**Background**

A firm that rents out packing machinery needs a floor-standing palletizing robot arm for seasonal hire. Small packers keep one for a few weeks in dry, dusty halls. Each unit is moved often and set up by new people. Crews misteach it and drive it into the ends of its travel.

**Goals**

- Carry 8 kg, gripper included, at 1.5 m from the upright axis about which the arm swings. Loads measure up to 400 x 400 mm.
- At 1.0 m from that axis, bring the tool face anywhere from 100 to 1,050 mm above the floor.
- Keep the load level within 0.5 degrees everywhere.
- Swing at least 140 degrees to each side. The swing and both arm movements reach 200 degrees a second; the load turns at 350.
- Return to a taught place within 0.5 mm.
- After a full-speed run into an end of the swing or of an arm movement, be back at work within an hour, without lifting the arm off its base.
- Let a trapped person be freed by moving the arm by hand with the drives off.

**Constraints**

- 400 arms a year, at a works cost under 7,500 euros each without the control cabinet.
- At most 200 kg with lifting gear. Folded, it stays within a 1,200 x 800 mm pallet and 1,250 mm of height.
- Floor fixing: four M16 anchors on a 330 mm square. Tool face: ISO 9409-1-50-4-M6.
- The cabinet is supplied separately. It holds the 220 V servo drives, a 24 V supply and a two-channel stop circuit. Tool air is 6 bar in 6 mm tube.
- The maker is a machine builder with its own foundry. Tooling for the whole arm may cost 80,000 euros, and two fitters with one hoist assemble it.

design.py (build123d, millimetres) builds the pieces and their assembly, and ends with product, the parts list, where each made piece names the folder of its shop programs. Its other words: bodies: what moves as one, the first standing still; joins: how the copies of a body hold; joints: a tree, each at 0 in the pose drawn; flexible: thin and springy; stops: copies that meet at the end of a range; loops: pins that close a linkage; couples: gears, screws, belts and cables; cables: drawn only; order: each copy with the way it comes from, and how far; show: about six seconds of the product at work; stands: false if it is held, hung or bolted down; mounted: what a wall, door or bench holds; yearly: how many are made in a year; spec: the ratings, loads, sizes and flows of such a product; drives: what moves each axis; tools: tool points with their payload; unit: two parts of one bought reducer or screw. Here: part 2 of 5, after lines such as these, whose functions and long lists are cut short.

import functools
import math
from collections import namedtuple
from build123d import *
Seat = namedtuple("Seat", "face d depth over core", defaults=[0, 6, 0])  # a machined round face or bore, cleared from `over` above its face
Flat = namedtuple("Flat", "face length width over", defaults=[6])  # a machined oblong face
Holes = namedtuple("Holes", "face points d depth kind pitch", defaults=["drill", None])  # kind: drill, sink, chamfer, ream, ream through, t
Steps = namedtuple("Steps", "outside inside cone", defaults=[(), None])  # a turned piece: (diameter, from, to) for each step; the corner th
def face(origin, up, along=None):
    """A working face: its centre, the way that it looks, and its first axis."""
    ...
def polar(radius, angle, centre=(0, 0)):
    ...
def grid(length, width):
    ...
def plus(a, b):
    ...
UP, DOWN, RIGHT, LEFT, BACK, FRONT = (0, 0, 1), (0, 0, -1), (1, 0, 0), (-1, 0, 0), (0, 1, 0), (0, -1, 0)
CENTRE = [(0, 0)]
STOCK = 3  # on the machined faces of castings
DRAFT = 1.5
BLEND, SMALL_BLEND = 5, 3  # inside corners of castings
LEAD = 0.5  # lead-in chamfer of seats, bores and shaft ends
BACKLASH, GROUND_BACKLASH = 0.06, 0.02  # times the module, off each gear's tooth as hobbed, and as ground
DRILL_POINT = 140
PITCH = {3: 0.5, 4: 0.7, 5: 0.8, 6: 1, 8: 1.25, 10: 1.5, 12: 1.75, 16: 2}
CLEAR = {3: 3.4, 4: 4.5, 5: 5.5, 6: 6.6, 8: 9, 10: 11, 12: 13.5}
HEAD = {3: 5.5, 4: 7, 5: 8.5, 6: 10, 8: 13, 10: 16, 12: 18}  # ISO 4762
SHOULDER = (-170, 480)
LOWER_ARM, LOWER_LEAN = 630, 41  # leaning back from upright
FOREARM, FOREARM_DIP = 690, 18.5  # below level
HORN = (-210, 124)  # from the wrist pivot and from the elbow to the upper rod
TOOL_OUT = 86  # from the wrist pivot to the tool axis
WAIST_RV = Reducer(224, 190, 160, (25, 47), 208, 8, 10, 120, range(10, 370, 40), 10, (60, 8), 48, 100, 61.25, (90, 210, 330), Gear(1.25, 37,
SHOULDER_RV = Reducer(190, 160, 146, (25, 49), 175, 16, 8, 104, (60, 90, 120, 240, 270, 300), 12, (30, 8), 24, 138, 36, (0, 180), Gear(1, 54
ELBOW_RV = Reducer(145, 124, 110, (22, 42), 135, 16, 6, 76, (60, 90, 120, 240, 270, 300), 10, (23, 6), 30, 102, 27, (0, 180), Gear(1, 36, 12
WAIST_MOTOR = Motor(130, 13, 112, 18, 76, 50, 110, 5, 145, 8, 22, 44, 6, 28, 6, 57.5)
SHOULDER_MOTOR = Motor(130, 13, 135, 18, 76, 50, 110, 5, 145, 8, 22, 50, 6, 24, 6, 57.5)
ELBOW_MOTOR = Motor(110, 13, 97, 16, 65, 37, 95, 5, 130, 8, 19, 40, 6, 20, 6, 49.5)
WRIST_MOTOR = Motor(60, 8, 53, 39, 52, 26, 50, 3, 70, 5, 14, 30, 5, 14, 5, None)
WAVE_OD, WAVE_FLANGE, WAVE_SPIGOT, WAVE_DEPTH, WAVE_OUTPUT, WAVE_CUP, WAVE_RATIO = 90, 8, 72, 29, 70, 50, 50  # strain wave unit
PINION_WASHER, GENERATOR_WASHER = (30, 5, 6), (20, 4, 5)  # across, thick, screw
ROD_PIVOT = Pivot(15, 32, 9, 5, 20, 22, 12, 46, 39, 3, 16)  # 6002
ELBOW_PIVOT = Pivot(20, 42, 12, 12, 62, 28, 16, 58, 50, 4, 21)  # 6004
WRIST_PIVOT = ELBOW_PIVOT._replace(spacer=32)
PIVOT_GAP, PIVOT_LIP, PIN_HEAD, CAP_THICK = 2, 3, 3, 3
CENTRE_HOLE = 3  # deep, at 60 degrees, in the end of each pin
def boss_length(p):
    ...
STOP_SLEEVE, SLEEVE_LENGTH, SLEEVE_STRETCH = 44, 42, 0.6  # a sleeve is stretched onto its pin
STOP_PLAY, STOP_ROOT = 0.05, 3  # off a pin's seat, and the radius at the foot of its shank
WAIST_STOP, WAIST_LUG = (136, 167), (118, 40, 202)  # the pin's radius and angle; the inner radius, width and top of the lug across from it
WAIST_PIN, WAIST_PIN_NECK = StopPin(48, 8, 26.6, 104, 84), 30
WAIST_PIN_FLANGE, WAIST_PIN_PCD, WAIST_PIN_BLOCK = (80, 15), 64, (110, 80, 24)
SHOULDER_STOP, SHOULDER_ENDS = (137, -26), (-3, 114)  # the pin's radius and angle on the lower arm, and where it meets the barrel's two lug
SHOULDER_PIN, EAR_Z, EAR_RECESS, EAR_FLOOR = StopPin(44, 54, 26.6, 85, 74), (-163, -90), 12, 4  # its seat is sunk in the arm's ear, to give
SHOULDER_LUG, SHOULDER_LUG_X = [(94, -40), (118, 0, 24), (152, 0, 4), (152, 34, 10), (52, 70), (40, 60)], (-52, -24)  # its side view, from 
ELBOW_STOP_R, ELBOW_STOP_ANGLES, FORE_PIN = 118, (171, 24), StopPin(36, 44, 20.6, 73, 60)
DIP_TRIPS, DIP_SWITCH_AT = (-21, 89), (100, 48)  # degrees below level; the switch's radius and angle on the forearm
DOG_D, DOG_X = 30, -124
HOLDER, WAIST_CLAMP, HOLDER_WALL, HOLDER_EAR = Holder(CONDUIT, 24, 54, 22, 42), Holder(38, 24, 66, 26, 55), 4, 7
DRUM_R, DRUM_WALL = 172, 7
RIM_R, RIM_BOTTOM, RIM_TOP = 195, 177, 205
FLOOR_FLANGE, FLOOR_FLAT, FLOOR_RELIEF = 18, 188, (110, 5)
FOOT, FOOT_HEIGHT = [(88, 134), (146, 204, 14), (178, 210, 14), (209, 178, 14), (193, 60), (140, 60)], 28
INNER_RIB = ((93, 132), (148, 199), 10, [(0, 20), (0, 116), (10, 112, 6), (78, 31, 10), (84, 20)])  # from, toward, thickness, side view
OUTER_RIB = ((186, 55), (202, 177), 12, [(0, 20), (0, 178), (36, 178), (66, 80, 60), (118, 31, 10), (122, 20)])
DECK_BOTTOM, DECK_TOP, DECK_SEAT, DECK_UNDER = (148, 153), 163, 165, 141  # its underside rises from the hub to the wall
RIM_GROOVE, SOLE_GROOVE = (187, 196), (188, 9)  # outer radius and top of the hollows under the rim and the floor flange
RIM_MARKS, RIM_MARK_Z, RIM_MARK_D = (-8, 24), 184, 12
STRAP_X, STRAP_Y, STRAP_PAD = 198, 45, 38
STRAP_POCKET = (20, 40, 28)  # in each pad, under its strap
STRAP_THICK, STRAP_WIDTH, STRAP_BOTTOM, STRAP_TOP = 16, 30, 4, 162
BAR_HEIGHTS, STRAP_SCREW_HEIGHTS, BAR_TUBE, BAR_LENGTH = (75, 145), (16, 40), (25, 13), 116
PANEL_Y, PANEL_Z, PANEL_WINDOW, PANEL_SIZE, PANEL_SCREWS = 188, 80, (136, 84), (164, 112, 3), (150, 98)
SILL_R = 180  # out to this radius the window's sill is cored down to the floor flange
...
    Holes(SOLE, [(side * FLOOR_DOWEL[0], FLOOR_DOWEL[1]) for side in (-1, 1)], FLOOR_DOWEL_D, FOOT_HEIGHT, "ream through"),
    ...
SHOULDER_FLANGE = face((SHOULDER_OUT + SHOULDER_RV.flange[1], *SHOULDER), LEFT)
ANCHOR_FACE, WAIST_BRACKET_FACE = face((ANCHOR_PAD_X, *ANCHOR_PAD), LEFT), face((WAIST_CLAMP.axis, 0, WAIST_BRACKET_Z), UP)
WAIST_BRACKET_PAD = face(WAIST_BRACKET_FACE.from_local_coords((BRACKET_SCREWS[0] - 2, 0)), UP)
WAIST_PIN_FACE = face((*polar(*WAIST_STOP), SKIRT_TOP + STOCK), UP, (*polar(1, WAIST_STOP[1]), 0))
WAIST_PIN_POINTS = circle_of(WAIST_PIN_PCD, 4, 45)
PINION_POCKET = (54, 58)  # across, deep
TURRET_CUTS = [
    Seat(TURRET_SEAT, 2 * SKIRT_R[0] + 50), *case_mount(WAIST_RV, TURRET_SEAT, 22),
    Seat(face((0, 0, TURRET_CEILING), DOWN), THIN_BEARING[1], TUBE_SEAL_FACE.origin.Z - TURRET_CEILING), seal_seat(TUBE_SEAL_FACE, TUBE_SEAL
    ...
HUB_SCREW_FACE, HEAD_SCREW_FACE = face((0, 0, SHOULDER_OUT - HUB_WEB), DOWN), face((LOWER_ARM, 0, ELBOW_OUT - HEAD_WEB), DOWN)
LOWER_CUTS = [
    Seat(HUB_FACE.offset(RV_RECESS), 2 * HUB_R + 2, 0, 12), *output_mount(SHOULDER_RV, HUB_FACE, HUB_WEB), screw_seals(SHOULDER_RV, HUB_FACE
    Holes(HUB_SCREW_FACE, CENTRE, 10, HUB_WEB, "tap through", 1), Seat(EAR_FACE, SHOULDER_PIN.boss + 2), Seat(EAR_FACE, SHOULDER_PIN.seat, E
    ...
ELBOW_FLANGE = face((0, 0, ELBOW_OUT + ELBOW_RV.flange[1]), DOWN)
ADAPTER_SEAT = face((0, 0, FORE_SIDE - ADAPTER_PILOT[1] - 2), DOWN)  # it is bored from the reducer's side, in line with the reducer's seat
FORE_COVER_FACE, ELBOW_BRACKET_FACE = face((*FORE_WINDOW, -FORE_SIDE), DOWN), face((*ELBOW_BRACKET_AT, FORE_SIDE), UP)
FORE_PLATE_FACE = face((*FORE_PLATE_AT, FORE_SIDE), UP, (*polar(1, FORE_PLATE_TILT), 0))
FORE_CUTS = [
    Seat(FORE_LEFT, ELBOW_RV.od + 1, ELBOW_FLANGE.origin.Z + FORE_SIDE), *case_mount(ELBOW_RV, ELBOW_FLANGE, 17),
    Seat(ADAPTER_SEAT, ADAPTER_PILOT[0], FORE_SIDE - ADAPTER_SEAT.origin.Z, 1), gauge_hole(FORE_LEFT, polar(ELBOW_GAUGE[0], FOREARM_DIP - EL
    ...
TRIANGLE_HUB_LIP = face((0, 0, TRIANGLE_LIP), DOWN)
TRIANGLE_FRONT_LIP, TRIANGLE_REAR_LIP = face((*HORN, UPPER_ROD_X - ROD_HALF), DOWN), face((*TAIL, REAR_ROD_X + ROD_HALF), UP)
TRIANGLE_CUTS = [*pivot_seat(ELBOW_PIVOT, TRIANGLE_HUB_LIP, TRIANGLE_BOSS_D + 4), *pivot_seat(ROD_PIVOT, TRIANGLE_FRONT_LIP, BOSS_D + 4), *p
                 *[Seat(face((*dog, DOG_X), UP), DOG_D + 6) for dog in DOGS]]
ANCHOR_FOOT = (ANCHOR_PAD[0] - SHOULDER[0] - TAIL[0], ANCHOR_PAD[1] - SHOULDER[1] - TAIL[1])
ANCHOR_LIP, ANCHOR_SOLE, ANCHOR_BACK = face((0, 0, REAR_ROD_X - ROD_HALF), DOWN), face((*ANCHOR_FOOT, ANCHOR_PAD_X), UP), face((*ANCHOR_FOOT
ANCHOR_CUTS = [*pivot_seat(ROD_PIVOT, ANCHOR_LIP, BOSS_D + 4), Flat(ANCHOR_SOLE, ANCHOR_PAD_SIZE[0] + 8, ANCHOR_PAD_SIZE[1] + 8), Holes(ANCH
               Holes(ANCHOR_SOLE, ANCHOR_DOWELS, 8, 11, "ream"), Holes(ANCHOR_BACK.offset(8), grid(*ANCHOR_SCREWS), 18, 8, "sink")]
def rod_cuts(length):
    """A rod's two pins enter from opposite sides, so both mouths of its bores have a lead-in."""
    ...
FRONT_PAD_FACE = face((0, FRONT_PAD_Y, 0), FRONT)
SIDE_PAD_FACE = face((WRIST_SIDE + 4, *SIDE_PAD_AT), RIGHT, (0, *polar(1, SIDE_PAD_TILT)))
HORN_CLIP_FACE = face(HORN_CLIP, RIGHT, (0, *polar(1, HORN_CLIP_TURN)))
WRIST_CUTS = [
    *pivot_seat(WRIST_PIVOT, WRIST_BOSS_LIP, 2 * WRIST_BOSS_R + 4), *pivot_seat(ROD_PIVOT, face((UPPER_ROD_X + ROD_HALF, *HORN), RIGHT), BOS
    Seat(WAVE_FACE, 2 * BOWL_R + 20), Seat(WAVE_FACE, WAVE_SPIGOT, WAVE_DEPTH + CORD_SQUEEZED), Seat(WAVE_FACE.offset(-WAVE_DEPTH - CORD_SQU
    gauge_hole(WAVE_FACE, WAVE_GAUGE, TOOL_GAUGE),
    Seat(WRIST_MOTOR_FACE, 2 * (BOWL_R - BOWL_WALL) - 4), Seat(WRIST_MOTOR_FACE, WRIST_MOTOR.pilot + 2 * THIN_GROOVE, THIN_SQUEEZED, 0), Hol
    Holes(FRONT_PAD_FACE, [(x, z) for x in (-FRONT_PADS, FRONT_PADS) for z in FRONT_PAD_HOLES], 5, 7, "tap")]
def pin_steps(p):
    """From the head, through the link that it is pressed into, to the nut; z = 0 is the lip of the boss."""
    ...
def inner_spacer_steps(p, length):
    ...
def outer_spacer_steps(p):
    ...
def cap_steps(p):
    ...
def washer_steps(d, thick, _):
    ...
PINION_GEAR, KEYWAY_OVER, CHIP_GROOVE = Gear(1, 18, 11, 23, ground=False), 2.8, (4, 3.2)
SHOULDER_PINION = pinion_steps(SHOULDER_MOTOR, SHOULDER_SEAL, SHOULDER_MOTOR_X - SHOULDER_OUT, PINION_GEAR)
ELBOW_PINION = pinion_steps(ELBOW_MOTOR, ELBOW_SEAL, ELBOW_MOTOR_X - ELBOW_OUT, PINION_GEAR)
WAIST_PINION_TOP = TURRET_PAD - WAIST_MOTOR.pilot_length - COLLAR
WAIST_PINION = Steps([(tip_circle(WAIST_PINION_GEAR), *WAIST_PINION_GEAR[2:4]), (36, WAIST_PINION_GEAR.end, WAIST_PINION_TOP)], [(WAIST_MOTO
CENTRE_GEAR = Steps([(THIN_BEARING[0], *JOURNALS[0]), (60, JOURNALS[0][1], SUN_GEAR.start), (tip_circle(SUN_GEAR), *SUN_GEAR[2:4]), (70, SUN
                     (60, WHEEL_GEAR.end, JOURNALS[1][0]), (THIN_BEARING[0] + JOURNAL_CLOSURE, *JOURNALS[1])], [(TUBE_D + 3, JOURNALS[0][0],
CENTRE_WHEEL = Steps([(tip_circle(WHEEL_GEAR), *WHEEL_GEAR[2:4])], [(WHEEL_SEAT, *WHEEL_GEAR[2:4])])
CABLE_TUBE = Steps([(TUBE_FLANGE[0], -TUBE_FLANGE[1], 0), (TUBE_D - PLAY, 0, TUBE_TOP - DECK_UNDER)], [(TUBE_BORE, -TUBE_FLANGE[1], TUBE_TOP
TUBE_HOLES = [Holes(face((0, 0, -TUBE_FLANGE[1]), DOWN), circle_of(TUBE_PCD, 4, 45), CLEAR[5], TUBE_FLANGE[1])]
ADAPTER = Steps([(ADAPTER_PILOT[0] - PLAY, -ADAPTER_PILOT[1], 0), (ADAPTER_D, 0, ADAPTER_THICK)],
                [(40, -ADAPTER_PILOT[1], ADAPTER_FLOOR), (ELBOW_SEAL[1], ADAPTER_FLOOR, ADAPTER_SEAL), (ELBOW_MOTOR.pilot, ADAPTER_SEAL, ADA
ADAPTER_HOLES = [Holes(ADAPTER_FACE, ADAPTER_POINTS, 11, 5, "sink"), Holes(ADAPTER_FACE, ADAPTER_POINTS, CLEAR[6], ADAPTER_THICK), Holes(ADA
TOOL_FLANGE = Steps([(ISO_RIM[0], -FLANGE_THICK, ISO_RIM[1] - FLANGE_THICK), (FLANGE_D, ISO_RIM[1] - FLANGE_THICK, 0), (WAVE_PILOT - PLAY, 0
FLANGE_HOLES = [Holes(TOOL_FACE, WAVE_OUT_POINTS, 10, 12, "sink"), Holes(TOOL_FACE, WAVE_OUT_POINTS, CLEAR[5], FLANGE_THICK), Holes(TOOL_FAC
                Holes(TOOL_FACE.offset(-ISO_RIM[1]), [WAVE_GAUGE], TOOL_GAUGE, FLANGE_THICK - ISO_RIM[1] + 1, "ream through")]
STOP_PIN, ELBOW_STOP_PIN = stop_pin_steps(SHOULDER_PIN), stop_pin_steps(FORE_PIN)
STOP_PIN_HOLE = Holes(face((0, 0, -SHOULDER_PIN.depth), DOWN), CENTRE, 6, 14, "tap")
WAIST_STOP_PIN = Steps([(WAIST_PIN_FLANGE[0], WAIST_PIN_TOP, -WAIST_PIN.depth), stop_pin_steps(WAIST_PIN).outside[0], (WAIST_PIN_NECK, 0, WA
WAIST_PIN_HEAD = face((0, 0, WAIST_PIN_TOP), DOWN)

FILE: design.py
WAIST_PIN_HOLES = [Holes(WAIST_PIN_HEAD, WAIST_PIN_POINTS, CLEAR[8], WAIST_PIN_FLANGE[1]), Holes(WAIST_PIN_HEAD, CENTRE, 8, 10, "tap")]  # the thread takes a puller
LIFTING_BAR = Steps([(BAR_TUBE[0], 0, BAR_LENGTH)], [(BAR_TUBE[1], 0, BAR_LENGTH)])
STRAP_FACE = face((0, 0, STRAP_THICK), UP)
STRAP_HOLES = [Holes(STRAP_FACE, [(0, z) for z in BAR_HEIGHTS], CLEAR[12], STRAP_THICK), Holes(STRAP_FACE, [(0, z) for z in STRAP_SCREW_HEIGHTS], CLEAR[8], STRAP_THICK)]


def cap_holes(p):
    return [Holes(face((0, 0, CAP_THICK), UP), cap_points(p), CLEAR[p.cap_screw], CAP_THICK)]


# ---- Sketches and features that several pieces share
LOW = (Align.CENTER, Align.CENTER, Align.MIN)
HIGH = (Align.CENTER, Align.CENTER, Align.MAX)


def outline(*corners):
    """A closed sketch through corners (x, y), or (x, y, radius) where they are rounded."""
    with BuildSketch() as sketch:
        Polygon(*[corner[:2] for corner in corners], align=None)
        for x, y, *radius in corners:
            if radius:
                fillet(sketch.vertices().sort_by_distance((x, y, 0))[0], radius[0])
    return sketch.sketch


def oblong(length, width, radius, centre=(0, 0)):
    with BuildSketch() as sketch:
        with Locations(centre):
            RectangleRounded(length, width, radius)
    return sketch.sketch


def disc(d, centre=(0, 0)):
    with BuildSketch() as sketch:
        with Locations(centre):
            Circle(d / 2)
    return sketch.sketch


def between(a, d_a, b, d_b):
    """An arm that tapers from a round end at a to a round end at b."""
    way = math.degrees(math.atan2(b[1] - a[1], b[0] - a[0]))
    side = math.degrees(math.acos((d_a - d_b) / 2 / math.dist(a, b)))
    with BuildSketch() as sketch:
        with BuildLine():
            ThreePointArc(polar(d_a / 2, way + side, a), polar(-d_a / 2, way, a), polar(d_a / 2, way - side, a))
            Line(polar(d_a / 2, way - side, a), polar(d_b / 2, way - side, b))
            ThreePointArc(polar(d_b / 2, way - side, b), polar(d_b / 2, way, b), polar(d_b / 2, way + side, b))
            Line(polar(d_b / 2, way + side, b), polar(d_a / 2, way + side, a))
        make_face()
    return sketch.sketch


def slab(sketch, plane, start, end, mode=Mode.ADD, taper=0):
    """Extrudes a sketch from one level of a plane to another."""
    extrude(plane.offset(start) * sketch, amount=end - start, taper=taper, mode=mode)


def rod(d, start, end, centre=(0, 0), mode=Mode.ADD, plane=Plane.XY):
    slab(disc(d, centre), plane, start, end, mode)


def blend(builder, radius):
    """Fillets the inside corner round the feature that was added last."""
    fillet(builder.edges(Select.NEW), radius)


def drafted(sketch, low, parting, high, edge=0):
    """A cast body along z that narrows both ways from its parting, with rounded edges."""
    with BuildPart() as body:
        slab(sketch, Plane.XY, parting, high, taper=DRAFT)
        slab(sketch, Plane.XY, parting, low, taper=DRAFT)
        if edge:
            faces = body.faces().filter_by(Plane.XY).sort_by(Axis.Z)
            fillet(faces[0].edges() + faces[-1].edges(), edge)
    return body.part


def dished(sketch, mouth, floor, edge=3):
    """The sand that forms a pocket, from its mouth to its rounded floor."""
    with BuildPart() as pocket:
        slab(sketch, Plane.XY, mouth, floor, taper=2 * DRAFT)
        fillet(pocket.faces().filter_by(Plane.XY).sort_by(Axis.Z)[-1 if floor > mouth else 0].edges(), edge)
    return pocket.part


def beam(rows, parting, wall=0, ruled=True):
    """A chamfered box beam lofted through its rows, drafted from the parting; with a wall, the room inside it."""
    slope = math.tan(math.radians(DRAFT))
    with BuildPart() as body:
        sections = []
        for x, y0, y1, z0, z1, c0, c1 in rows:
            y0, y1, z0, z1, c0, c1 = y0 + wall, y1 - wall, z0 + wall, z1 - wall, c0 - 0.6 * wall, c1 - 0.6 * wall
            side = [(slope * (parting - z0) + c0, z0), (slope * (parting - z0 - c0), z0 + c0), *([] if wall else [(0, parting)]), (slope * (z1 - c1 - parting), z1 - c1), (slope * (z1 - parting) + c1, z1)]
            sections.append(Plane.YZ.offset(x) * outline(*[(y1 - inset, z) for inset, z in side], *[(y0 + inset, z) for inset, z in side[::-1]]))
        loft(sections, ruled=ruled)
    return body.part


def drilled(holes):
    """Diameter and depth of the drill that comes before a tap or a reamer."""
    pitch = holes.pitch or PITCH.get(holes.d)
    if holes.kind.startswith("tap"):
        return round((holes.d - pitch) * 20) / 20, holes.depth + (3 * pitch if holes.kind == "tap" else 1)
    if holes.kind.startswith("ream"):
        return holes.d - 0.2, holes.depth + 1
    return holes.d, holes.depth + (holes.kind == "drill")


def cutter(cut):
    """The metal that one face, seat or hole takes away, about its own centre."""
    if isinstance(cut, Flat):
        with BuildPart() as room:
            extrude(oblong(cut.length, cut.width, 10), amount=cut.over)
        return room.part
    r = cut.d / 2
    if isinstance(cut, Seat):
        lead = LEAD if cut.depth and cut.over else 0
        side = [(r + lead, cut.over), *([(r + lead, 0), (r, -lead)] if lead else []), (r, -cut.depth), (cut.core / 2, -cut.depth)]
    elif cut.kind == "chamfer":
        side = [(r + cut.depth + 1, 1), (r - 1, -cut.depth - 1), (0, -cut.depth - 1)]
    else:
        core, depth = drilled(cut)
        point = 0 if cut.kind == "sink" else core / 2 / math.tan(math.radians(DRILL_POINT / 2))
        side = [(r, 1), *([(r, -cut.depth), (core / 2, -cut.depth)] if cut.kind in ("tap", "ream") else []), (core / 2 if cut.kind in ("tap", "ream") else r, -depth), (0, -depth - point)]
    with BuildPart() as room:
        revolve(Plane.XZ * outline((side[-1][0], side[0][1]), *side), Axis.Z)
    return room.part


def machine(cuts):
    """Takes the listed faces, seats and holes out of the part that is being built."""
    tools = [(cut.face.location, cutter(cut), getattr(cut, "points", CENTRE)) for cut in cuts]
    add([place * Pos(point) * tool for place, tool, points in tools for point in points], mode=Mode.SUBTRACT)


def contour(steps, inside=False, cone=None):
    """The (diameter, z) corners of a row of turned steps, with a chamfer on each outer corner that has room for one, and the lead-in `cone`."""
    way, points = (1 if inside else -1), []
    for k, (d, start, end) in enumerate(steps):
        for z, j, inward in ((start, k - 1, 1), (end, k + 1, -1)):
            step = way * (steps[j][0] - d) if j in range(len(steps)) else d
            off, long = cone[1:] if cone and z == cone[0] and step > 0 else (2 * LEAD, LEAD) if step > 3 * LEAD else (0, 0)
            points += [(d + way * off, z), (d, z + inward * long)][::inward]
    return [point for before, point in zip([None, *points], points) if not before or math.dist(before, point) > 0.001]


def bore_contour(steps):
    """The bore's corners; the floor of a blind bore is square."""
    points = contour(steps.inside, True)
    if steps.inside[-1][2] < steps.outside[-1][2]:
        points[-2:] = [(steps.inside[-1][0], steps.inside[-1][2])]
    if steps.inside[0][1] > steps.outside[0][1]:
        points[:2] = [steps.inside[0][:2]]
    return points


def turn(steps):
    """Revolves a turned piece, and its bore, into the part that is being built."""
    for points, mode in ((contour(steps.outside, cone=steps.cone), Mode.ADD), (steps.inside and bore_contour(steps), Mode.SUBTRACT)):
        if points:
            revolve(Plane.XZ * outline((0, points[0][1]), *[(d / 2, z) for d, z in points], (0, points[-1][1])), Axis.Z, mode=mode)


def backlash(gear):
    return gear.module * (GROUND_BACKLASH if gear.ground else BACKLASH)


def teeth(gear):
    """An involute spur gear of 20 degrees, with a tooth on +x."""
    m, step, angle = gear.module, 360 / gear.teeth, math.radians(20)
    pitch = m * gear.teeth / 2
    base, root, tip = pitch * math.cos(angle), pitch - 1.25 * m, pitch + m
    foot = max(base, root + 0.4 * m)

    def half(r):
        roll = math.acos(base / r)
        return math.degrees((math.pi / 2 * m - backlash(gear)) / (2 * pitch) + math.tan(angle) - angle - math.tan(roll) + roll)

    rising, falling = ([polar(r, side * half(r)) for r in (foot, (foot + tip) / 2, tip)] for side in (-1, 1))
    with BuildLine(mode=Mode.PRIVATE) as tooth:
        ThreePointArc(*rising)
        Line(rising[2], falling[2])
        ThreePointArc(*falling[::-1])
        ThreePointArc(falling[0], polar(root, step / 2), polar(foot, step - half(foot)))
    with BuildSketch() as sketch:
        make_face([edge.rotate(Axis.Z, k * step) for k in range(gear.teeth) for edge in tooth.edges()])
    return sketch.sketch


def hob(gear):
    with BuildSketch() as gaps:
        Circle(gear.module * (gear.teeth + 4) / 2)
        add(teeth(gear), mode=Mode.SUBTRACT)
    slab(gaps.sketch, Plane.XY, gear.start, gear.end, Mode.SUBTRACT)


def keyway(motor, start, end, mode=Mode.SUBTRACT, play=0):
    reach, width = motor.shaft / 2 + KEYWAY_OVER * motor.key / 6 - 10 * play, motor.key - play
    slab(outline((0, -width / 2), (reach, -width / 2), (reach, width / 2), (0, width / 2)), Plane.XY, start, end, mode)


# ---- Castings, each as it is poured and as it is machined
def base_room():
    """The hollow under the deck, with the bore for the cable tube."""
    inner, bore, under = DRUM_R - DRUM_WALL, TUBE_D / 2 - STOCK, DECK_UNDER - STOCK
    with BuildPart() as room:
        revolve(Plane.XZ * outline((0, -40), (inner + 1, -40), (inner - 1, DECK_BOTTOM[1], 8), (80, DECK_BOTTOM[0], 4), (76, under, 3), (bore, under), (bore, DECK_SEAT + 25), (0, DECK_SEAT + 25)), Axis.Z)
        rod(DRAIN_RIB, DRAIN_AT[1] - DRAIN_Y, 0, mode=Mode.SUBTRACT, plane=DRAIN)
        slab(oblong(WAIST_CLAMP.length + 4, WAIST_CLAMP.width + 2, 4), BASE_CLAMP_FACE, -BASE_CLAMP_THREAD, 0, Mode.SUBTRACT)
    return room.part


def sill_room():
    """The hollow in the sill of the connector's window; a lip stays for the plate to bear on."""
    with BuildPart() as room:
        revolve(Plane.XZ * outline((0, FLOOR_FLANGE), (SILL_R - 1, FLOOR_FLANGE, BLEND), (SILL_R + 1, PANEL_Z), (0, PANEL_Z)), Axis.Z)
        slab(oblong(*PANEL_WINDOW, 8, (0, FLOOR_FLANGE + PANEL_WINDOW[1] / 2 - PANEL_Z)), PANEL, -60, 0, Mode.INTERSECT)
    return room.part


def base_rib(start, toward, thick, side):
    way = Vector(toward) - Vector(start)
    plane = Plane(start, x_dir=way, z_dir=way.cross(Vector(UP)))
    with BuildPart() as rib:
        slab(outline(*side), plane, -thick / 2, thick / 2)
        fillet([e for f in rib.faces().filter_by(plane) for e in f.edges() if e.center().Z > side[0][1] + 1], thick / 2 - 1.5)
    return rib.part


def base_foot():
    with BuildPart() as foot:
        slab(outline(*FOOT), Plane.XY, -STOCK, FOOT_HEIGHT)
        fillet(foot.faces().sort_by(Axis.Z)[-1].edges(), 3)
        add(base_rib(*OUTER_RIB))
    return foot.part


def four_corners(part):
    return [piece for half in (part, part.mirror(Plane.YZ)) for piece in (half, half.mirror(Plane.XZ))]


@functools.cache
def base_casting():
    well, top = DRUM_R - DRUM_WALL - 1, RIM_TOP + STOCK
    with BuildPart() as base:
        rod(2 * DRUM_R, -STOCK, STRAP_TOP + 16)
        for x, y in grid(2 * (STRAP_X + STOCK - 25), 2 * STRAP_Y):
            slab(oblong(50, STRAP_PAD, 3, (x, y)), Plane.XY, -STOCK, STRAP_TOP + 8)
            blend(base, BLEND)
        add(four_corners(base_rib(*INNER_RIB)))
        blend(base, BLEND)
        rod(2 * DRUM_R - DRUM_WALL, -STOCK, top, mode=Mode.SUBTRACT)
        revolve(Plane.XZ * outline((0, -STOCK), (DRUM_R, -STOCK), (DRUM_R, SOLE_GROOVE[1], 3), (*SOLE_GROOVE, 3), (SOLE_GROOVE[0], -STOCK), (RIM_R, -STOCK), (RIM_R, FLOOR_FLANGE, 4), (DRUM_R, FLOOR_FLANGE, 5),
                                   (DRUM_R, RIM_GROOVE[1], 5), (*RIM_GROOVE, 5), (RIM_GROOVE[0], RIM_BOTTOM, 3), (RIM_R, RIM_BOTTOM, 4), (RIM_R - 1, top, 6), (well + 1, top),
                                   (well - 1, DECK_TOP, 5), (91, DECK_TOP), (89, DECK_SEAT + STOCK), (0, DECK_SEAT + STOCK)), Axis.Z)
        with Locations((0, -FLOOR_FLAT - 10, 0), (0, FLOOR_FLAT + 10, 0)):
            Box(200, 20, 2 * FLOOR_FLANGE + 2, mode=Mode.SUBTRACT)
        with Locations((0, 5 - FLOOR_FLAT, -STOCK), (0, FLOOR_FLAT - 5, -STOCK)):
            Box(FLOOR_RELIEF[0], 10, SOLE_GROOVE[1] + STOCK + 1, align=LOW)
        add(four_corners(base_foot()))
        slab(oblong(PANEL_SIZE[0] + 4, PANEL_SIZE[1] + 4, 8), PANEL, -50, STOCK)
        blend(base, SMALL_BLEND)
        slab(oblong(DRUM_R - 2 - WAIST_LUG[0], WAIST_LUG[1], 4, (-(DRUM_R - 2 + WAIST_LUG[0]) / 2, 0)), Plane.XY.rotated((0, 0, WAIST_STOP[1])), DECK_TOP - 1, WAIST_LUG[2])
        blend(base, SMALL_BLEND)
        for x in RIM_MARKS:
            slab(disc(RIM_MARK_D, (x, RIM_MARK_Z)), Plane.XZ, RIM_R - 6, RIM_R + 4)
            blend(base, SMALL_BLEND)
        add(base_room(), mode=Mode.SUBTRACT)
        for pad in STRAP_FACES:
            slab(oblong(*STRAP_POCKET[:2], 6, (0, sum(BAR_HEIGHTS) / 2)), pad, 2 * STOCK, -STRAP_POCKET[2], Mode.SUBTRACT, DRAFT)
        slab(oblong(*PANEL_WINDOW, 8), PANEL, -60, 2 * STOCK, Mode.SUBTRACT)
        add(sill_room(), mode=Mode.SUBTRACT)
        slab(oblong(FLOOR_RELIEF[0], 4 * FLOOR_RELIEF[1], 4, (0, -FLOOR_RELIEF[1])), Plane.XZ, -RIM_R, RIM_R, Mode.SUBTRACT)
    return base.part


def make_base():
    with BuildPart() as base:
        add(base_casting())
        machine(BASE_CUTS)
    return base.part


def front_y(z):
    """The turret's front wall leans forward, up to the shoulder's barrel."""
    return TUB_FRONT - FRONT_SLOPE * (z - SKIRT_BOTTOM)


def tub_section(z, wall):
    share = (z - SKIRT_BOTTOM) / (TUB_PEAK - SKIRT_BOTTOM)
    belly, side = ([low + share * (high - low) for low, high in zip(*corner)] for corner in (TUB_BELLY, TUB_SIDE))
    front, left, end = front_y(z) + 1.1 * wall, COLUMN_X + wall, (TUB_END[0] - 1.3 * wall, TUB_END[1] + wall)
    with BuildSketch(Plane.XY.offset(z)) as section:
        with BuildLine():
            Polyline(end, (left, end[1]), (left, front), (TUB_CORNER - 0.4 * wall, front))
            ThreePointArc((TUB_CORNER - 0.4 * wall, front), plus(belly, (-0.85 * wall, 0.6 * wall)), (side[0] - wall, side[1]))
            ThreePointArc((side[0] - wall, side[1]), (side[0] + 2 - wall, TUB_SLOPE), end)
        make_face()
    return section.sketch


def tub(wall):
    """The turret's tub before its rim is cut; with a wall, the room in it."""
    with BuildPart() as body:
        loft([tub_section(z, wall) for z in (SKIRT_BOTTOM, TUB_PEAK)], ruled=True)
    return body.part


def tub_blend():
    """It runs along the foot of the tub's right wall, and fades out at the skirt's edge and under the wall's sloping end."""
    low, high = SKIRT_TOP + TUB_BLEND[0][0], SKIRT_TOP + TUB_BLEND[-1][0]
    with BuildPart() as foot:
        loft([tub_section(SKIRT_TOP + z, -out) for z, out in TUB_BLEND])
        add(tub(TUB_WALL / 2), mode=Mode.SUBTRACT)
        revolve(Plane.XZ * outline((0, low - 1), (SKIRT_R[1] - 2, low - 1), (SKIRT_R[1] - 14, high + 1), (0, high + 1)), Axis.Z, mode=Mode.INTERSECT)
        slab(outline((-200, low - 1), (TUB_END[1] - 4, low - 1), (TUB_END[1] - 16, high + 1), (-200, high + 1)), Plane.YZ, 0, 200, Mode.INTERSECT)
    return foot.part


def turret_hollow():
    """The ring of room under the skirt, round the reducer's seat and its bosses, and on into the tub's nose."""
    low, top = SKIRT_BOTTOM - 10, TURRET_CEILING + 2
    with BuildPart() as room:
        add(tub(TUB_WALL))
        slab(outline((-200, -100), (-200, -300), (200, -300), (200, -100)), Plane.XY, SKIRT_BOTTOM + 12, top, Mode.INTERSECT)
        rod(2 * NOSE_WEB[1], low, top, mode=Mode.SUBTRACT)
        revolve(Plane.XZ * outline((SEAT_RING[0], low), (SKIRT_R[0] - SKIRT_WALL, low), (SKIRT_R[1] - SKIRT_WALL, top, 5), (SEAT_RING[1], top, 5), (SEAT_RING[1], SKIRT_BOTTOM + 28), (SEAT_RING[0], SKIRT_BOTTOM + 20)), Axis.Z)
        for centre, d in [*[(point, 26) for point in case_points(WAIST_RV)], ((0, WAIST_MOTOR_Y), PINION_POCKET[0] + 16)]:
            rod(d, low - 10, SKIRT_TOP, centre, Mode.SUBTRACT)
        slab(oblong(*NOSE_WEB, 2, (0, -NOSE_WEB[1])), Plane.XY, low - 10, SKIRT_TOP, Mode.SUBTRACT)
        slab(oblong(*WAIST_PIN_BLOCK[:2], 2), WAIST_PIN_FACE, -WAIST_PIN_BLOCK[2], 0, Mode.SUBTRACT)
    return room.part


def shoulder_lug(side):
    """It rises from the barrel in a wide radius, and its flank toward the arm has a fillet."""
    (near, far), foot = SHOULDER_LUG_X, BARREL_R - 1
    with BuildPart() as lug:
        slab(outline(*[(x, side * (STOP_SLEEVE / 2 + y), *radius) for x, y, *radius in SHOULDER_LUG[::side]]), Plane.XY, *BARREL_X)
        revolve(Plane.XZ * outline((0, near - 2 * BLEND), (foot, near - 2 * BLEND), (foot, near, BLEND + 2), (2 * BARREL_R, near), (2 * BARREL_R, far), (0, far)), Axis.Z, mode=Mode.INTERSECT)
    return lug.part

@functools.cache
def turret_casting():
    bottom, pad = SKIRT_BOTTOM - STOCK, TURRET_PAD + STOCK
    axis = face((0, *SHOULDER), RIGHT)
    with BuildPart() as walls:
        add(tub(0))
        add(tub(TUB_WALL), mode=Mode.SUBTRACT)
        slab(outline(*TUB_GUSSET, (200, TUB_RIM), (200, 500), (TUB_GUSSET[0][0], 500)), Plane.XZ, -200, 400, Mode.SUBTRACT)
        slab(outline((SHOULDER[0], 500), (SHOULDER[0], TUB_RIM), (TUB_SLOPE, TUB_RIM), (TUB_END[1], SKIRT_TOP - 4), (200, SKIRT_TOP - 4), (200, 500)), Plane.YZ, -200, 200, Mode.SUBTRACT)
        slab(outline((COLUMN_X - 1, -10), (0, -10), (0, 200), (COLUMN_X - 1, 200)), Plane.XY, SKIRT_TOP - 4, 500, Mode.SUBTRACT)
    with BuildPart() as turret:
        revolve(Plane.XZ * outline((0, bottom), (SKIRT_R[0], bottom), (SKIRT_R[1], SKIRT_TOP, 6), (0, SKIRT_TOP)), Axis.Z)
        add(walls.part)
        with BuildPart(mode=Mode.PRIVATE) as floor:
            add(tub(TUB_WALL / 2))
            split(bisect_by=Plane.XY.offset(SKIRT_TOP), keep=Keep.BOTTOM)
        add(floor.part)
        slab(outline((front_y(SKIRT_TOP) + 5, SKIRT_TOP - 4), (front_y(TUB_PEAK) + 10, TUB_PEAK - 10), SHOULDER, *COLUMN_REAR, (COLUMN_REAR[1][0], SKIRT_TOP - 4)), Plane.YZ, COLUMN_X, COLUMN_X + TUB_WALL)
        slab(outline(*COLUMN_REAR, plus(COLUMN_REAR[1], (-TUB_WALL, -2)), plus(COLUMN_REAR[0], (-TUB_WALL, -2))), Plane.YZ, COLUMN_X, COLUMN_X + COLUMN_FLANGE)
        slab(outline((COLUMN_X + 2, SKIRT_TOP - 2), (TUB_SIDE[1][0] - 6, SKIRT_TOP - 2), (TUB_SIDE[1][0] - 6, CROSS_WALL[1]), *CROSS_GUSSET, (COLUMN_X + 2, CROSS_GUSSET[1][1])), Plane.XZ, -CROSS_WALL[0] - 8, -CROSS_WALL[0])
        with BuildPart(mode=Mode.PRIVATE) as barrel:
            revolve(Plane.XZ * outline((0, BARREL_X[0] - STOCK), (BARREL_R, BARREL_X[0] - STOCK), (BARREL_R, BARREL_X[1] - BARREL_BEVEL, 4), (BARREL_R - BARREL_BEVEL + 2, BARREL_X[1], 4), (0, BARREL_X[1])), Axis.Z)
            slab(oblong(MOTOR_PAD, MOTOR_PAD, 10), Plane.XY, BARREL_X[1] - 5, SHOULDER_MOTOR_X + STOCK)
            blend(barrel, BLEND)
            for end, side in zip(SHOULDER_ENDS, (-1, 1)):
                add(Rot(0, 0, 90 - LOWER_LEAN + SHOULDER_STOP[1] + end) * shoulder_lug(side))
        add(axis.location * barrel.part)
        slab(oblong(MOTOR_PAD, MOTOR_PAD, 14, (0, WAIST_MOTOR_Y)), Plane.XY, TURRET_CEILING + 1, pad)
        blend(turret, BLEND)
        rod(92, SKIRT_TOP - 1, TURRET_PAD)
        slab(oblong(BRACKET_WIDTH - 6, BRACKET_WIDTH + 2, 6), WAIST_BRACKET_PAD, SKIRT_TOP - 1 - WAIST_BRACKET_Z, STOCK)
        rod(22, SKIRT_TOP - 1, TURRET_PAD + 2, GREASE_PORT)
        blend(turret, SMALL_BLEND)
        with BuildPart(mode=Mode.PRIVATE) as lug:
            slab(outline(*FRONT_LUG[2]), Plane.YZ, FRONT_LUG[0] - FRONT_LUG[1] / 2, FRONT_LUG[0] + FRONT_LUG[1] / 2)
            fillet([e for f in lug.faces().filter_by(Plane.YZ) for e in f.edges()], 4)
        add(lug.part)
        slab(disc(SIDE_LUG[1], SIDE_LUG[0]), Plane.XY, SKIRT_TOP - 2, SIDE_LUG[2], taper=3)
        blend(turret, SMALL_BLEND)
        add(tub_blend())
        slab(outline(*COLUMN_TOE), Plane.YZ, COLUMN_X, COLUMN_X + COLUMN_FLANGE)
        slab(oblong(*ANCHOR_PAD_SIZE, 6), ANCHOR_FACE, -62, STOCK)
        add(turret_hollow(), mode=Mode.SUBTRACT)
        slab(oblong(*ANCHOR_PAD_SIZE, 6), ANCHOR_FACE, -28, STOCK)
        blend(turret, SMALL_BLEND)
        rod(WAIST_PIN.boss, -WAIST_PIN_BLOCK[2], STOCK, plane=WAIST_PIN_FACE)
        revolve(Plane.XZ * outline((0, bottom - 1), (GEAR_ROOM / 2, bottom - 1), (GEAR_ROOM / 2, TURRET_CEILING, 2), (TUBE_SEAL[1] / 2 - STOCK, TURRET_CEILING), (TUBE_SEAL[1] / 2 - STOCK, pad + 1), (0, pad + 1)), Axis.Z, mode=Mode.SUBTRACT)
        with BuildPart(mode=Mode.PRIVATE) as room:
            flange, wall, seal = SHOULDER_FLANGE.origin.X, SHOULDER_MOTOR_X - MOTOR_WALL, CLOCKING_BORE / 2 - STOCK
            revolve(Plane.XZ * outline((0, -100), (SHOULDER_RV.od / 2 - STOCK, -100), (SHOULDER_RV.od / 2 - STOCK, flange - STOCK), (SHOULDER_RV.body / 2 - 6, flange - STOCK), (SHOULDER_RV.body / 2 - 6, -29, 6), (54, -29, 4), (53, wall, 5),
                                       (seal, wall), (seal, 30), (0, 30)), Axis.Z)
        add(axis.location * room.part, mode=Mode.SUBTRACT)
        rod(WAIST_PIN.seat - 2 * STOCK, -WAIST_PIN_BLOCK[2] - 1, 2 * STOCK, mode=Mode.SUBTRACT, plane=WAIST_PIN_FACE)
    return turret.part


def make_turret():
    with BuildPart() as turret:
        add(turret_casting())
        machine(TURRET_CUTS)
    return turret.part


@functools.cache
def lower_arm_body():
    with BuildPart() as arm:
        add(beam(LOWER_ROWS, LOWER_PARTING))
        add(drafted(disc(2 * HUB_R), HUB_Z[0], LOWER_PARTING, HUB_Z[1] + STOCK + 1, 3))
        add(drafted(disc(2 * HEAD_R, (LOWER_ARM, 0)), HEAD_Z[0] - 1, LOWER_PARTING, HEAD_Z[1] + STOCK, 3))
        blend(arm, SMALL_BLEND)
        add(drafted(disc(SHOULDER_PIN.boss, polar(*SHOULDER_STOP)), EAR_Z[0], LOWER_PARTING, EAR_Z[1] + STOCK, 3))
        add(dished(disc(2 * HUB_DISH), HUB_Z[0] - 1, HUB_SCREW_FACE.origin.Z - STOCK + 1, 6), mode=Mode.SUBTRACT)
        add(dished(disc(2 * HEAD_DISH, (LOWER_ARM, 0)), HEAD_Z[0] - 2, HEAD_SCREW_FACE.origin.Z - STOCK + 1, 6), mode=Mode.SUBTRACT)
        slab(disc(HEAD_BOSS, (LOWER_ARM, 0)), Plane.XY, ELBOW_OUT - HEAD_WEB, ELBOW_OUT - ELBOW_PIVOT.grip - STOCK, taper=2 * DRAFT)
        blend(arm, SMALL_BLEND)
    return arm.part


def lower_arm_core(reach=1):
    """The arm's hollow, with the two windows that it is held by."""
    (start, end), floor, pad = WINDOW_PAD, LOWER_SIDES[0] + ARM_WALL, LOWER_SIDES[0] + WINDOW_WALL
    with BuildPart() as core:
        add(beam(LOWER_ROWS[1:-1], LOWER_PARTING, ARM_WALL))
        rod(SHOULDER_PIN.boss, *EAR_Z, polar(*SHOULDER_STOP), Mode.SUBTRACT)
        slab(outline((start - WINDOW_RAMP, floor), (end, floor), (end, pad), (start, pad)), Plane.XZ, -HUB_R, HUB_R, Mode.SUBTRACT)
        for x in (LOWER_INLET, LOWER_WINDOW):
            slab(oblong(*WINDOW, 12, (x, 0)), Plane.XY, pad + 2, LOWER_SIDES[0] - reach, taper=DRAFT)
    return core.part


def make_lower_arm():
    with BuildPart() as arm:
        add(lower_arm_body())
        add(lower_arm_core(), mode=Mode.SUBTRACT)
        machine(LOWER_CUTS)
    return arm.part


@functools.cache
def forearm_body():
    with BuildPart() as arm:
        add(beam(FORE_ROWS + FORE_CRANK, FORE_PARTING))
        slab(outline((FORE_TAIL, FORE_PARTING), (FORE_TAIL - 2, FORE_SIDE - 8), (FORE_TAIL - 12, FORE_SIDE + 2), (200, FORE_SIDE + 2), (200, -FORE_SIDE - 2), (FORE_TAIL - 10, -FORE_SIDE - 2), (FORE_TAIL - 0.3, 8 - FORE_SIDE)),
             Plane.XZ, -200, 200, Mode.SUBTRACT)
        add(beam([(x, y, FORE_R / 2 + 18, -FORE_SIDE, FORE_SIDE, left, right) for x, y, left, right in FORE_ARCH], FORE_PARTING, ruled=False))
        add(drafted(disc(2 * FORE_R), -FORE_SIDE, FORE_PARTING, FORE_SIDE + STOCK, 2.5))
        add(drafted(disc(2 * FORE_END_R, (-FOREARM, 0)), FORE_END_Z[0] - 2, FORE_PARTING, FORE_END_Z[1] + STOCK + 1, 4))
        add(drafted(disc(FORE_PIN.boss, FORE_STOPS[1]), -FORE_SIDE, FORE_PARTING, FORE_PIN.depth + FORE_WALL - FORE_SIDE, 3))
    return arm.part


def forearm_core(reach=1):
    """The beam's hollow, which runs on over the elbow's housing, with its two windows."""
    with BuildPart() as core:
        add(beam([FORE_CORE_END, *FORE_ROWS[2:], FORE_CRANK[0]], FORE_PARTING, FORE_WALL))
        rod(2 * FORE_END_R + 24, -100, 60, (-FOREARM, 0), Mode.SUBTRACT)
        rod(2 * FORE_R, -60, 60, mode=Mode.SUBTRACT)
        slab(between(FORE_STOPS[0], FORE_PIN.boss, (-FORE_R + 10, 0), FORE_PIN.boss), Plane.XY, -60, FORE_PIN.depth + FORE_WALL - FORE_SIDE, Mode.SUBTRACT)
        rod(20, -60, 28 - FORE_SIDE, KEEPERS[0], Mode.SUBTRACT)
        slab(oblong(*WINDOW, 12), FORE_COVER_FACE, -FORE_WALL - 2, reach, taper=DRAFT)
        slab(oblong(*FORE_PLATE_WINDOW, 8), FORE_PLATE_FACE, -FORE_WALL - 2, reach, taper=DRAFT)
    return core.part


def elbow_core(reach=4):
    """The room for the elbow's reducer and its grease."""
    seat, left, right = ELBOW_FLANGE.origin.Z - STOCK, ELBOW_RV.od / 2 - STOCK, ADAPTER_PILOT[0] / 2 - STOCK
    with BuildPart() as core:
        revolve(Plane.XZ * outline((0, -FORE_SIDE - reach), (left - 0.03 * reach, -FORE_SIDE - reach), (left, -FORE_SIDE), (left, seat), (ELBOW_RV.body / 2 - 6, seat), (ELBOW_RV.body / 2 - 6, ADAPTER_SEAT.origin.Z, 3), (right, ADAPTER_SEAT.origin.Z),
                                   (right, FORE_SIDE), (right - 0.03 * reach, FORE_SIDE + reach), (0, FORE_SIDE + reach)), Axis.Z)
    return core.part


def make_forearm():
    with BuildPart() as arm:
        add(forearm_body())
        add([forearm_core(), elbow_core()], mode=Mode.SUBTRACT)
        machine(FORE_CUTS)
    return arm.part


def pivot_boss(p, lip, d, parting):
    """The cast boss of a pivot, with stock on both faces."""
    low, high = sorted((lip.origin.Z, lip.offset(boss_length(p)).origin.Z))
    return drafted(disc(d, tuple(lip.origin)[:2]), low - STOCK, parting, high + STOCK, 3.5)


def ribbed(pocket, sides, parting):
    """Sinks a pocket into both sides of a link, down to its web."""
    add([dished(pocket, sides[0] - 1, parting - WEB / 2), dished(pocket, sides[1] + 1, parting + WEB / 2)], mode=Mode.SUBTRACT)


def inside_corners(plan):
    """Where two edges of an outline meet at an angle."""
    edges = plan.outer_wire().order_edges()
    return [plan.vertices().sort_by_distance(a @ 1)[0] for a, b in zip(edges, [*edges[1:], edges[0]]) if (a % 1).get_angle(b % 0) > 1]


@functools.cache
def triangle_casting():
    def plan(arms, inset=0):
        with BuildSketch() as sketch:
            Circle(TRIANGLE_HUB_R - inset)
            for end, root, tip in arms:
                add(between((0, 0), root - 2 * inset, end, tip - 2 * inset))
            fillet(inside_corners(sketch.face()), 16 + inset)
        return sketch.sketch

    with BuildPart() as triangle:
        add(drafted(plan(TRIANGLE_ARMS), TRIANGLE_WEB[0], TRIANGLE_PARTING, TRIANGLE_WEB[1], 2.5))
        ribbed(plan(TRIANGLE_ARMS, RIB), TRIANGLE_WEB, TRIANGLE_PARTING)
        add(pivot_boss(ELBOW_PIVOT, TRIANGLE_HUB_LIP, TRIANGLE_BOSS_D, TRIANGLE_PARTING))
        blend(triangle, BLEND)
        add([pivot_boss(ROD_PIVOT, lip, BOSS_D, TRIANGLE_PARTING) for lip in (TRIANGLE_FRONT_LIP, TRIANGLE_REAR_LIP)])
        for dog, (end, root, tip) in zip(DOGS, reversed(TRIANGLE_ARMS)):  # each stands on a rib across its arm
            arm = face((0, 0, 0), UP, (*end, 0))
            width = root - (root - tip) * DIP_SWITCH_AT[0] / math.hypot(*end) - RIB
            slab(oblong(DOG_D + 8, width, 1, (DIP_SWITCH_AT[0], 0)), arm, TRIANGLE_PARTING, TRIANGLE_WEB[1], taper=DRAFT)
            slab(disc(DOG_D + 1, dog), Plane.XY, TRIANGLE_PARTING, DOG_X + STOCK, taper=DRAFT)
    return triangle.part


def make_triangle():
    with BuildPart() as triangle:
        add(triangle_casting())
        machine(TRIANGLE_CUTS)
    return triangle.part


@functools.cache
def anchor_casting():
    parting, root = sum(ANCHOR_WEB) / 2, plus(ANCHOR_FOOT, (8, 24))
    with BuildPart() as anchor:
        add(drafted(between(root, ANCHOR_LEG[0], (0, 0), ANCHOR_LEG[1]), ANCHOR_WEB[0] + 1, parting, ANCHOR_WEB[1], 2.5))
        ribbed(between(root, ANCHOR_LEG[0] - 2 * RIB, (0, 0), ANCHOR_LEG[1] - 2 * RIB), ANCHOR_WEB, parting)
        add(drafted(oblong(*ANCHOR_PAD_SIZE, 8, ANCHOR_FOOT), ANCHOR_WEB[0], parting, ANCHOR_PAD_X + STOCK, 3))
        add(pivot_boss(ROD_PIVOT, ANCHOR_LIP, BOSS_D, parting))
    return anchor.part


def make_anchor_bracket():
    with BuildPart() as anchor:
        add(anchor_casting())
        machine(ANCHOR_CUTS)
    return anchor.part


def rod_casting(length):
    with BuildPart() as link:
        add(drafted(oblong(length, ROD_DEPTH, 6, (length / 2, 0)), -ROD_WIDTH / 2, 0, ROD_WIDTH / 2, 4))
        add([drafted(disc(EYE_D, (x, 0)), -ROD_PIVOT.grip / 2 - 2, 0, ROD_PIVOT.grip / 2 + 2, 3) for x in (0, length)])
        blend(link, SMALL_BLEND)
    return link.part


def level_rod(length):
    with BuildPart() as link:
        add(rod_casting(length))
        machine(rod_cuts(length))
    return link.part


def make_upper_rod():
    return level_rod(FOREARM)


def make_rear_rod():
    return level_rod(LOWER_ARM)


@functools.cache
def wrist_casting():
    tool, across = (0, -TOOL_OUT), Plane.YZ.location
    with BuildPart() as wrist:
        with BuildPart(mode=Mode.PRIVATE) as bowl:
            rod(2 * BOWL_R, BOWL_BOTTOM - STOCK, 0, tool)
            fillet(bowl.edges().filter_by(GeomType.CIRCLE).sort_by(Axis.Z)[0], 5)
            for x in (-FRONT_PADS, FRONT_PADS):
                slab(oblong(FRONT_PAD_WIDTH, FRONT_PAD_HOLES[2] - FRONT_PAD_HOLES[0] + FRONT_PAD_WIDTH, 5, (x, FRONT_PAD_HOLES[1])), FRONT_PAD_FACE, -14, 0)
                blend(bowl, SMALL_BLEND)
            slab(outline((-TOOL_OUT - BOWL_R - 1, BOWL_RIM[0]), (-TOOL_OUT - 20, BOWL_RIM[0], 40), (BOWL_R - TOOL_OUT + 1, BOWL_RIM[1]), (0, 5), (-TOOL_OUT - BOWL_R - 1, 5)), Plane.YZ, -60, 60, Mode.SUBTRACT)
            rod(2 * FORE_END_R + 6, -60, WRIST_LIP + 1, mode=Mode.SUBTRACT, plane=Plane.YZ)
        add(bowl.part)
        neck = outline((-TOOL_OUT - 14, BOWL_BOTTOM + 4, 4), (-32, BOWL_BOTTOM + 4, 12), (WRIST_BOSS_R - 7, -12, 5), (-22, WRIST_BOSS_R - 12, 5), (-TOOL_OUT - 14, BOWL_RIM[0] - 3, 4))
        add(across * drafted(neck, WRIST_LIP + 1, 0, WRIST_SIDE, 3))
        add(across * drafted(disc(2 * WRIST_BOSS_R), WRIST_LIP - STOCK, 0, WRIST_LIP + boss_length(WRIST_PIVOT) + STOCK, 5))
        blend(wrist, BLEND)
        slab(oblong(*SIDE_PAD, 6), SIDE_PAD_FACE, -8, 0)
        loft([Plane.XY.offset(z) * oblong(x1 - x0, y1 - y0, 4, ((x0 + x1) / 2, (y0 + y1) / 2)) for z, x0, x1, y0, y1 in HORN_ROWS], ruled=True)
        slab(disc(16), HORN_CLIP_FACE, -20, 0)
        blend(wrist, SMALL_BLEND)
        lip = UPPER_ROD_X + ROD_HALF
        add(across * drafted(disc(BOSS_D, HORN), lip - STOCK, lip + 19, lip + boss_length(ROD_PIVOT) + STOCK, 3.5))
        rod(2 * (BOWL_R - BOWL_WALL), BOWL_FLOOR + STOCK, 70, tool, Mode.SUBTRACT)
        slab(disc(2 * BOWL_R - 6, tool), Plane.XY, BOWL_RIM[1] + 10, 70, Mode.SUBTRACT, -4)  # room for the drill's chuck
        rod(WAVE_SPIGOT - 2 * STOCK, BOWL_BOTTOM - 10, BOWL_BOTTOM + WAVE_DEPTH - STOCK, tool, Mode.SUBTRACT)
        rod(WRIST_MOTOR.pilot - 2 * STOCK, BOWL_BOTTOM, 0, tool, Mode.SUBTRACT)
        rod(WRIST_PIVOT.od - 12, -40, 70, mode=Mode.SUBTRACT, plane=Plane.YZ)
    return wrist.part


def make_wrist_housing():
    with BuildPart() as wrist:
        add(wrist_casting())
        machine(WRIST_CUTS)
    return wrist.part


# ---- Turned pieces and gears
def plain(steps, holes=()):
    with BuildPart() as piece:
        turn(steps)
        if holes:
            machine(holes)
    return piece.part


def pin(p):
    steps = pin_steps(p)
    with BuildPart() as piece:
        turn(steps)
        with Locations((0, 0, steps.outside[-1][2])):
            Cone(0, CENTRE_HOLE * math.tan(math.radians(30)), CENTRE_HOLE, align=HIGH, mode=Mode.SUBTRACT)
    return piece.part


def key_span(motor, mouth):
    """Where the keyway of a pinion runs, from the chip groove to the mouth of its bore."""
    return mouth - motor.key_length - 6, mouth


def long_pinion(steps, motor):
    start, end = key_span(motor, steps.inside[-1][2])
    with BuildPart() as pinion:
        turn(steps)
        rod(CLEAR[6], PINION_GEAR.start, end, mode=Mode.SUBTRACT)
        hob(PINION_GEAR)
        rod(motor.shaft + 2 * CHIP_GROOVE[1], start - CHIP_GROOVE[0], start, mode=Mode.SUBTRACT)
        keyway(motor, start, end)
    return pinion.part


def make_shoulder_pinion():
    return long_pinion(SHOULDER_PINION, SHOULDER_MOTOR)


def make_elbow_pinion():
    return long_pinion(ELBOW_PINION, ELBOW_MOTOR)


def make_waist_pinion():
    with BuildPart() as pinion:
        turn(WAIST_PINION)
        hob(WAIST_PINION_GEAR)
        keyway(WAIST_MOTOR, WAIST_PINION_GEAR.start, WAIST_PINION_TOP)
    return pinion.part


def make_centre_gear():
    with BuildPart() as gear:
        turn(CENTRE_GEAR)
        hob(SUN_GEAR)
    return gear.part


def make_centre_wheel():
    with BuildPart() as wheel:
        turn(CENTRE_WHEEL)
        hob(WHEEL_GEAR)
    return wheel.part


def make_cable_tube():
    return plain(CABLE_TUBE, TUBE_HOLES)


def make_elbow_adapter():
    return plain(ADAPTER, ADAPTER_HOLES)


def make_tool_flange():
    return plain(TOOL_FLANGE, FLANGE_HOLES)


def make_rod_pin():
    return pin(ROD_PIVOT)


def make_elbow_pin():
    return pin(ELBOW_PIVOT)


def make_wrist_pin():
    return pin(WRIST_PIVOT)


def make_rod_cap():
    return plain(cap_steps(ROD_PIVOT), cap_holes(ROD_PIVOT))


def make_pivot_cap():
    return plain(cap_steps(WRIST_PIVOT), cap_holes(WRIST_PIVOT))


def make_rod_inner_spacer():
    return plain(inner_spacer_steps(ROD_PIVOT, ROD_PIVOT.spacer))


def make_rod_outer_spacer():
    return plain(outer_spacer_steps(ROD_PIVOT))


def make_pivot_inner_spacer():
    return plain(inner_spacer_steps(ELBOW_PIVOT, PIVOT_GAP + PIVOT_LIP))


def make_elbow_inner_spacer():
    return plain(inner_spacer_steps(ELBOW_PIVOT, ELBOW_PIVOT.spacer))


def make_elbow_outer_spacer():
    return plain(outer_spacer_steps(ELBOW_PIVOT))


def make_wrist_inner_spacer():
    return plain(inner_spacer_steps(WRIST_PIVOT, WRIST_PIVOT.spacer))


def make_wrist_outer_spacer():
    return plain(outer_spacer_steps(WRIST_PIVOT))


def stop_pin(steps, holes=()):
    """The shank bends at its foot, which is rounded so that it doesn't crack."""
    with BuildPart() as piece:
        turn(steps)
        fillet(piece.edges().filter_by_position(Axis.Z, -0.1, 0.1).sort_by(SortBy.LENGTH).filter_by(GeomType.CIRCLE)[0], STOP_ROOT)
        if holes:
            machine(holes)
    return piece.part


def make_stop_pin():
    return stop_pin(STOP_PIN, [STOP_PIN_HOLE])


def make_elbow_stop_pin():
    return stop_pin(ELBOW_STOP_PIN)


def make_waist_stop_pin():
    return stop_pin(WAIST_STOP_PIN, WAIST_PIN_HOLES)

def end_washer(size):
    """It holds a hub on a motor's shaft, and is thick enough not to dish over the bore."""
    with BuildPart() as piece:
        turn(washer_steps(*size))
        rod(CLEAR[size[2]], 0, size[1], mode=Mode.SUBTRACT)
    return piece.part


def make_pinion_washer():
    return end_washer(PINION_WASHER)


def make_generator_washer():
    return end_washer(GENERATOR_WASHER)


# ---- Lifting gear
def make_lifting_bar():
    return plain(LIFTING_BAR)


def make_lifting_strap():
    with BuildPart() as strap:
        with Locations((0, (STRAP_BOTTOM + STRAP_TOP) / 2)):
            Box(STRAP_WIDTH, STRAP_TOP - STRAP_BOTTOM, STRAP_THICK, align=LOW)
        machine(STRAP_HOLES)
    return strap.part


# ---- Sheet pieces
def pierced(blank, *groups):
    """A flat blank with groups of round holes, each (diameter, points)."""
    with BuildSketch() as sketch:
        add(blank)
        for d, points in groups:
            with Locations(*points):
                Circle(d / 2, mode=Mode.SUBTRACT)
    return sketch.sketch


def corner_bend(thick, radius, width):
    """A quarter bend, from a leg on z = 0 to an upright leg whose outer face is x = 0."""
    outer = radius + thick
    with BuildPart() as bend:
        with BuildSketch(Plane.XZ):
            with Locations((outer, outer)):
                Circle(outer)
                Circle(radius, mode=Mode.SUBTRACT)
                Rectangle(outer, outer, align=(Align.MAX, Align.MAX), mode=Mode.INTERSECT)
        extrude(amount=width / 2, both=True)
    return bend.part


def bracket_foot():
    half, start = BRACKET_WIDTH / 2, BRACKET_BEND + BRACKET_THICK
    return pierced(outline((start, -half), (BRACKET_FOOT, -half, 4), (BRACKET_FOOT, half, 4), (start, half)), (CLEAR[5], BRACKET_POINTS))


def bracket_leg(height, holder, turn):
    """The upright leg, with its height along x; it widens to carry its holder, which may be turned."""
    half, start = BRACKET_WIDTH / 2, BRACKET_BEND + BRACKET_THICK
    corners = [polar(y, 90 - turn, polar(x, -turn, (height, 0))) for x, y in grid(holder.length, holder.width)]
    head = [(x, y, 4) if x > height or turn else (x, y) for x, y in corners if x > height or abs(y) > half]
    return outline((start, half), (start, -half), (height - 34, -half), *head, (height - 34, half))


def bracket_holes(height, holder, turn=0):
    return Holes(face((0, 0, height), LEFT, (0, *polar(1, 90 + turn))), holder_points(holder), 5, BRACKET_THICK, "tap through")


def bracket(height, holder=HOLDER, turn=0):
    with BuildPart() as angle:
        extrude(bracket_foot(), amount=BRACKET_THICK)
        add(corner_bend(BRACKET_THICK, BRACKET_BEND, BRACKET_WIDTH))
        slab(bracket_leg(height, holder, turn), face((0, 0, 0), LEFT, UP), 0, -BRACKET_THICK)
        machine([bracket_holes(height, holder, turn)])
    return angle.part


def make_waist_bracket():
    return bracket(WAIST_BRACKET, WAIST_CLAMP)


def make_elbow_bracket():
    return bracket(ELBOW_BRACKET, turn=ELBOW_HOLDER_TURN)


def make_arm_bracket():
    return bracket(ARM_BRACKET)


def lead_slot(more=0):
    length, width, centre = LEAD_SLOT
    return oblong(length + 2 * more, width + 2 * more, width / 2 - 1 + more, centre)


def fore_plate_foot():
    length, half = FORE_PLATE[0], FORE_PLATE[1] / 2
    with BuildSketch() as foot:
        add(pierced(outline((-length / 2, -half), (length / 2 - 12, -half, 5), (length / 2 - 12, half, 5), (-length / 2, half)), (CLEAR[4], grid(*FORE_PLATE_SCREWS)), (CLEAR[5], [PLATE_CLIP])))
        add(lead_slot(), mode=Mode.SUBTRACT)
    return foot.sketch


def fore_plate_tongue():
    half = FORE_PLATE[1] / 2
    return outline((0, -half), (0, half), (-PLATE_TONGUE[0], half - 4, 8), (-PLATE_TONGUE[0], 4 - half, 8))


def make_forearm_plate():
    """It shuts the forearm's front window; its tongue follows the crank, where the conduit rubs."""
    length, width, thick = FORE_PLATE
    hinge = Pos(-length / 2, 0, -thick)
    with BuildPart() as plate:
        extrude(fore_plate_foot(), amount=thick)
        revolve(Plane.YZ.offset(-length / 2) * outline((-width / 2, 0), (width / 2, 0), (width / 2, thick), (-width / 2, thick)), Axis(hinge.position, FRONT), PLATE_TONGUE[1])
        extrude(hinge * Rot(0, -PLATE_TONGUE[1], 0) * Pos(0, 0, thick) * fore_plate_tongue(), amount=thick)
    return plate.part


def flat_piece(blank, thick):
    with BuildPart() as piece:
        extrude(blank, amount=thick)
    return piece.part


def cover_blank():
    return pierced(oblong(*COVER[:2], 8), (CLEAR[4], grid(*COVER_SCREWS)))


def make_window_cover():
    return flat_piece(cover_blank(), COVER[2])


def wrist_socket_points():
    return [plus(centre, point) for centre in WRIST_SOCKETS for point in WRIST_SOCKET_SCREWS]


def socket_cover_blank():
    return pierced(cover_blank(), (CLEAR[3], wrist_socket_points()))


def make_socket_cover():
    """It shuts the forearm's side window, and brings the wrist motor's two sockets out with it."""
    return flat_piece(socket_cover_blank(), COVER[2])


def ring_blank(ring, rv):
    return pierced(disc(ring[1]), (ring[0], CENTRE), (CLEAR[rv.out_screw], out_points(rv)))


def make_shoulder_clamp_ring():
    return flat_piece(ring_blank(SHOULDER_RING, SHOULDER_RV), RING_THICK)


def make_elbow_clamp_ring():
    return flat_piece(ring_blank(ELBOW_RING, ELBOW_RV), RING_THICK)


def socket_points(socket):
    return [plus(socket.centre, point) for point in grid(*socket.screws)]


def board_points():
    return [plus(BOARD_AT, point) for point in grid(*BOARD_SCREWS)]


def panel_blank():
    with BuildSketch() as blank:
        add(pierced(oblong(*PANEL_SIZE[:2], 6), (CLEAR[5], grid(*PANEL_SCREWS)), (SIGNAL_SOCKET.rear[0] + 0.6, [SIGNAL_SOCKET.centre]),
                    (BUTTON_D + 0.3, PANEL_BUTTONS), (UNION_D + 0.5, [AIR_INLET]), (CLEAR[3], board_points())))
        add(oblong(POWER_SOCKET.rear[0] + 1, POWER_SOCKET.rear[1] + 1, 2, POWER_SOCKET.centre), mode=Mode.SUBTRACT)
    return blank.sketch


def panel_holes():
    outside = face((0, 0, PANEL_SIZE[2]), UP)
    return [Holes(outside, points, d, PANEL_SIZE[2], "tap through") for points, d in ((socket_points(SIGNAL_SOCKET), 3), (socket_points(POWER_SOCKET), 4), ([EARTH_STUD], 5))]


def make_connector_plate():
    with BuildPart() as plate:
        extrude(panel_blank(), amount=PANEL_SIZE[2])
        machine(panel_holes())
    return plate.part


def make_brake_board():
    with BuildPart() as board:
        extrude(pierced(oblong(*BOARD[:2], 3), (3.2, grid(*BOARD_SCREWS)), (CELL_PEG_D, [plus((x, 0), peg) for x in CELLS for peg in CELL_PEGS])), amount=BOARD[2])
    return board.part


# ---- Bought: servo motors. The flange's face is z = 0, the shaft points to -z, the sockets to +y
def motor_section(m, notch):
    """The square frame, with a notch down each corner for the screws."""
    with BuildSketch() as section:
        RectangleRounded(m.frame, m.frame, m.frame / 16)
        for angle in range(45, 360, 90):
            add(between(polar(m.pcd / 2 - notch, angle), HEAD[m.screw] + 3, polar(m.frame, angle), 0.6 * m.frame), mode=Mode.SUBTRACT)
    return section.sketch


def motor_rooms(m):
    """Inner diameter, and the spans of stator, brake and encoder."""
    end = m.housing + m.shield + m.cap_length
    brake = m.housing + m.shield - 2
    return 0.7 * m.frame, (m.flange + 2, brake - 0.3 * m.frame - 2), (brake - 0.3 * m.frame, brake), (brake + 6, end - 6)
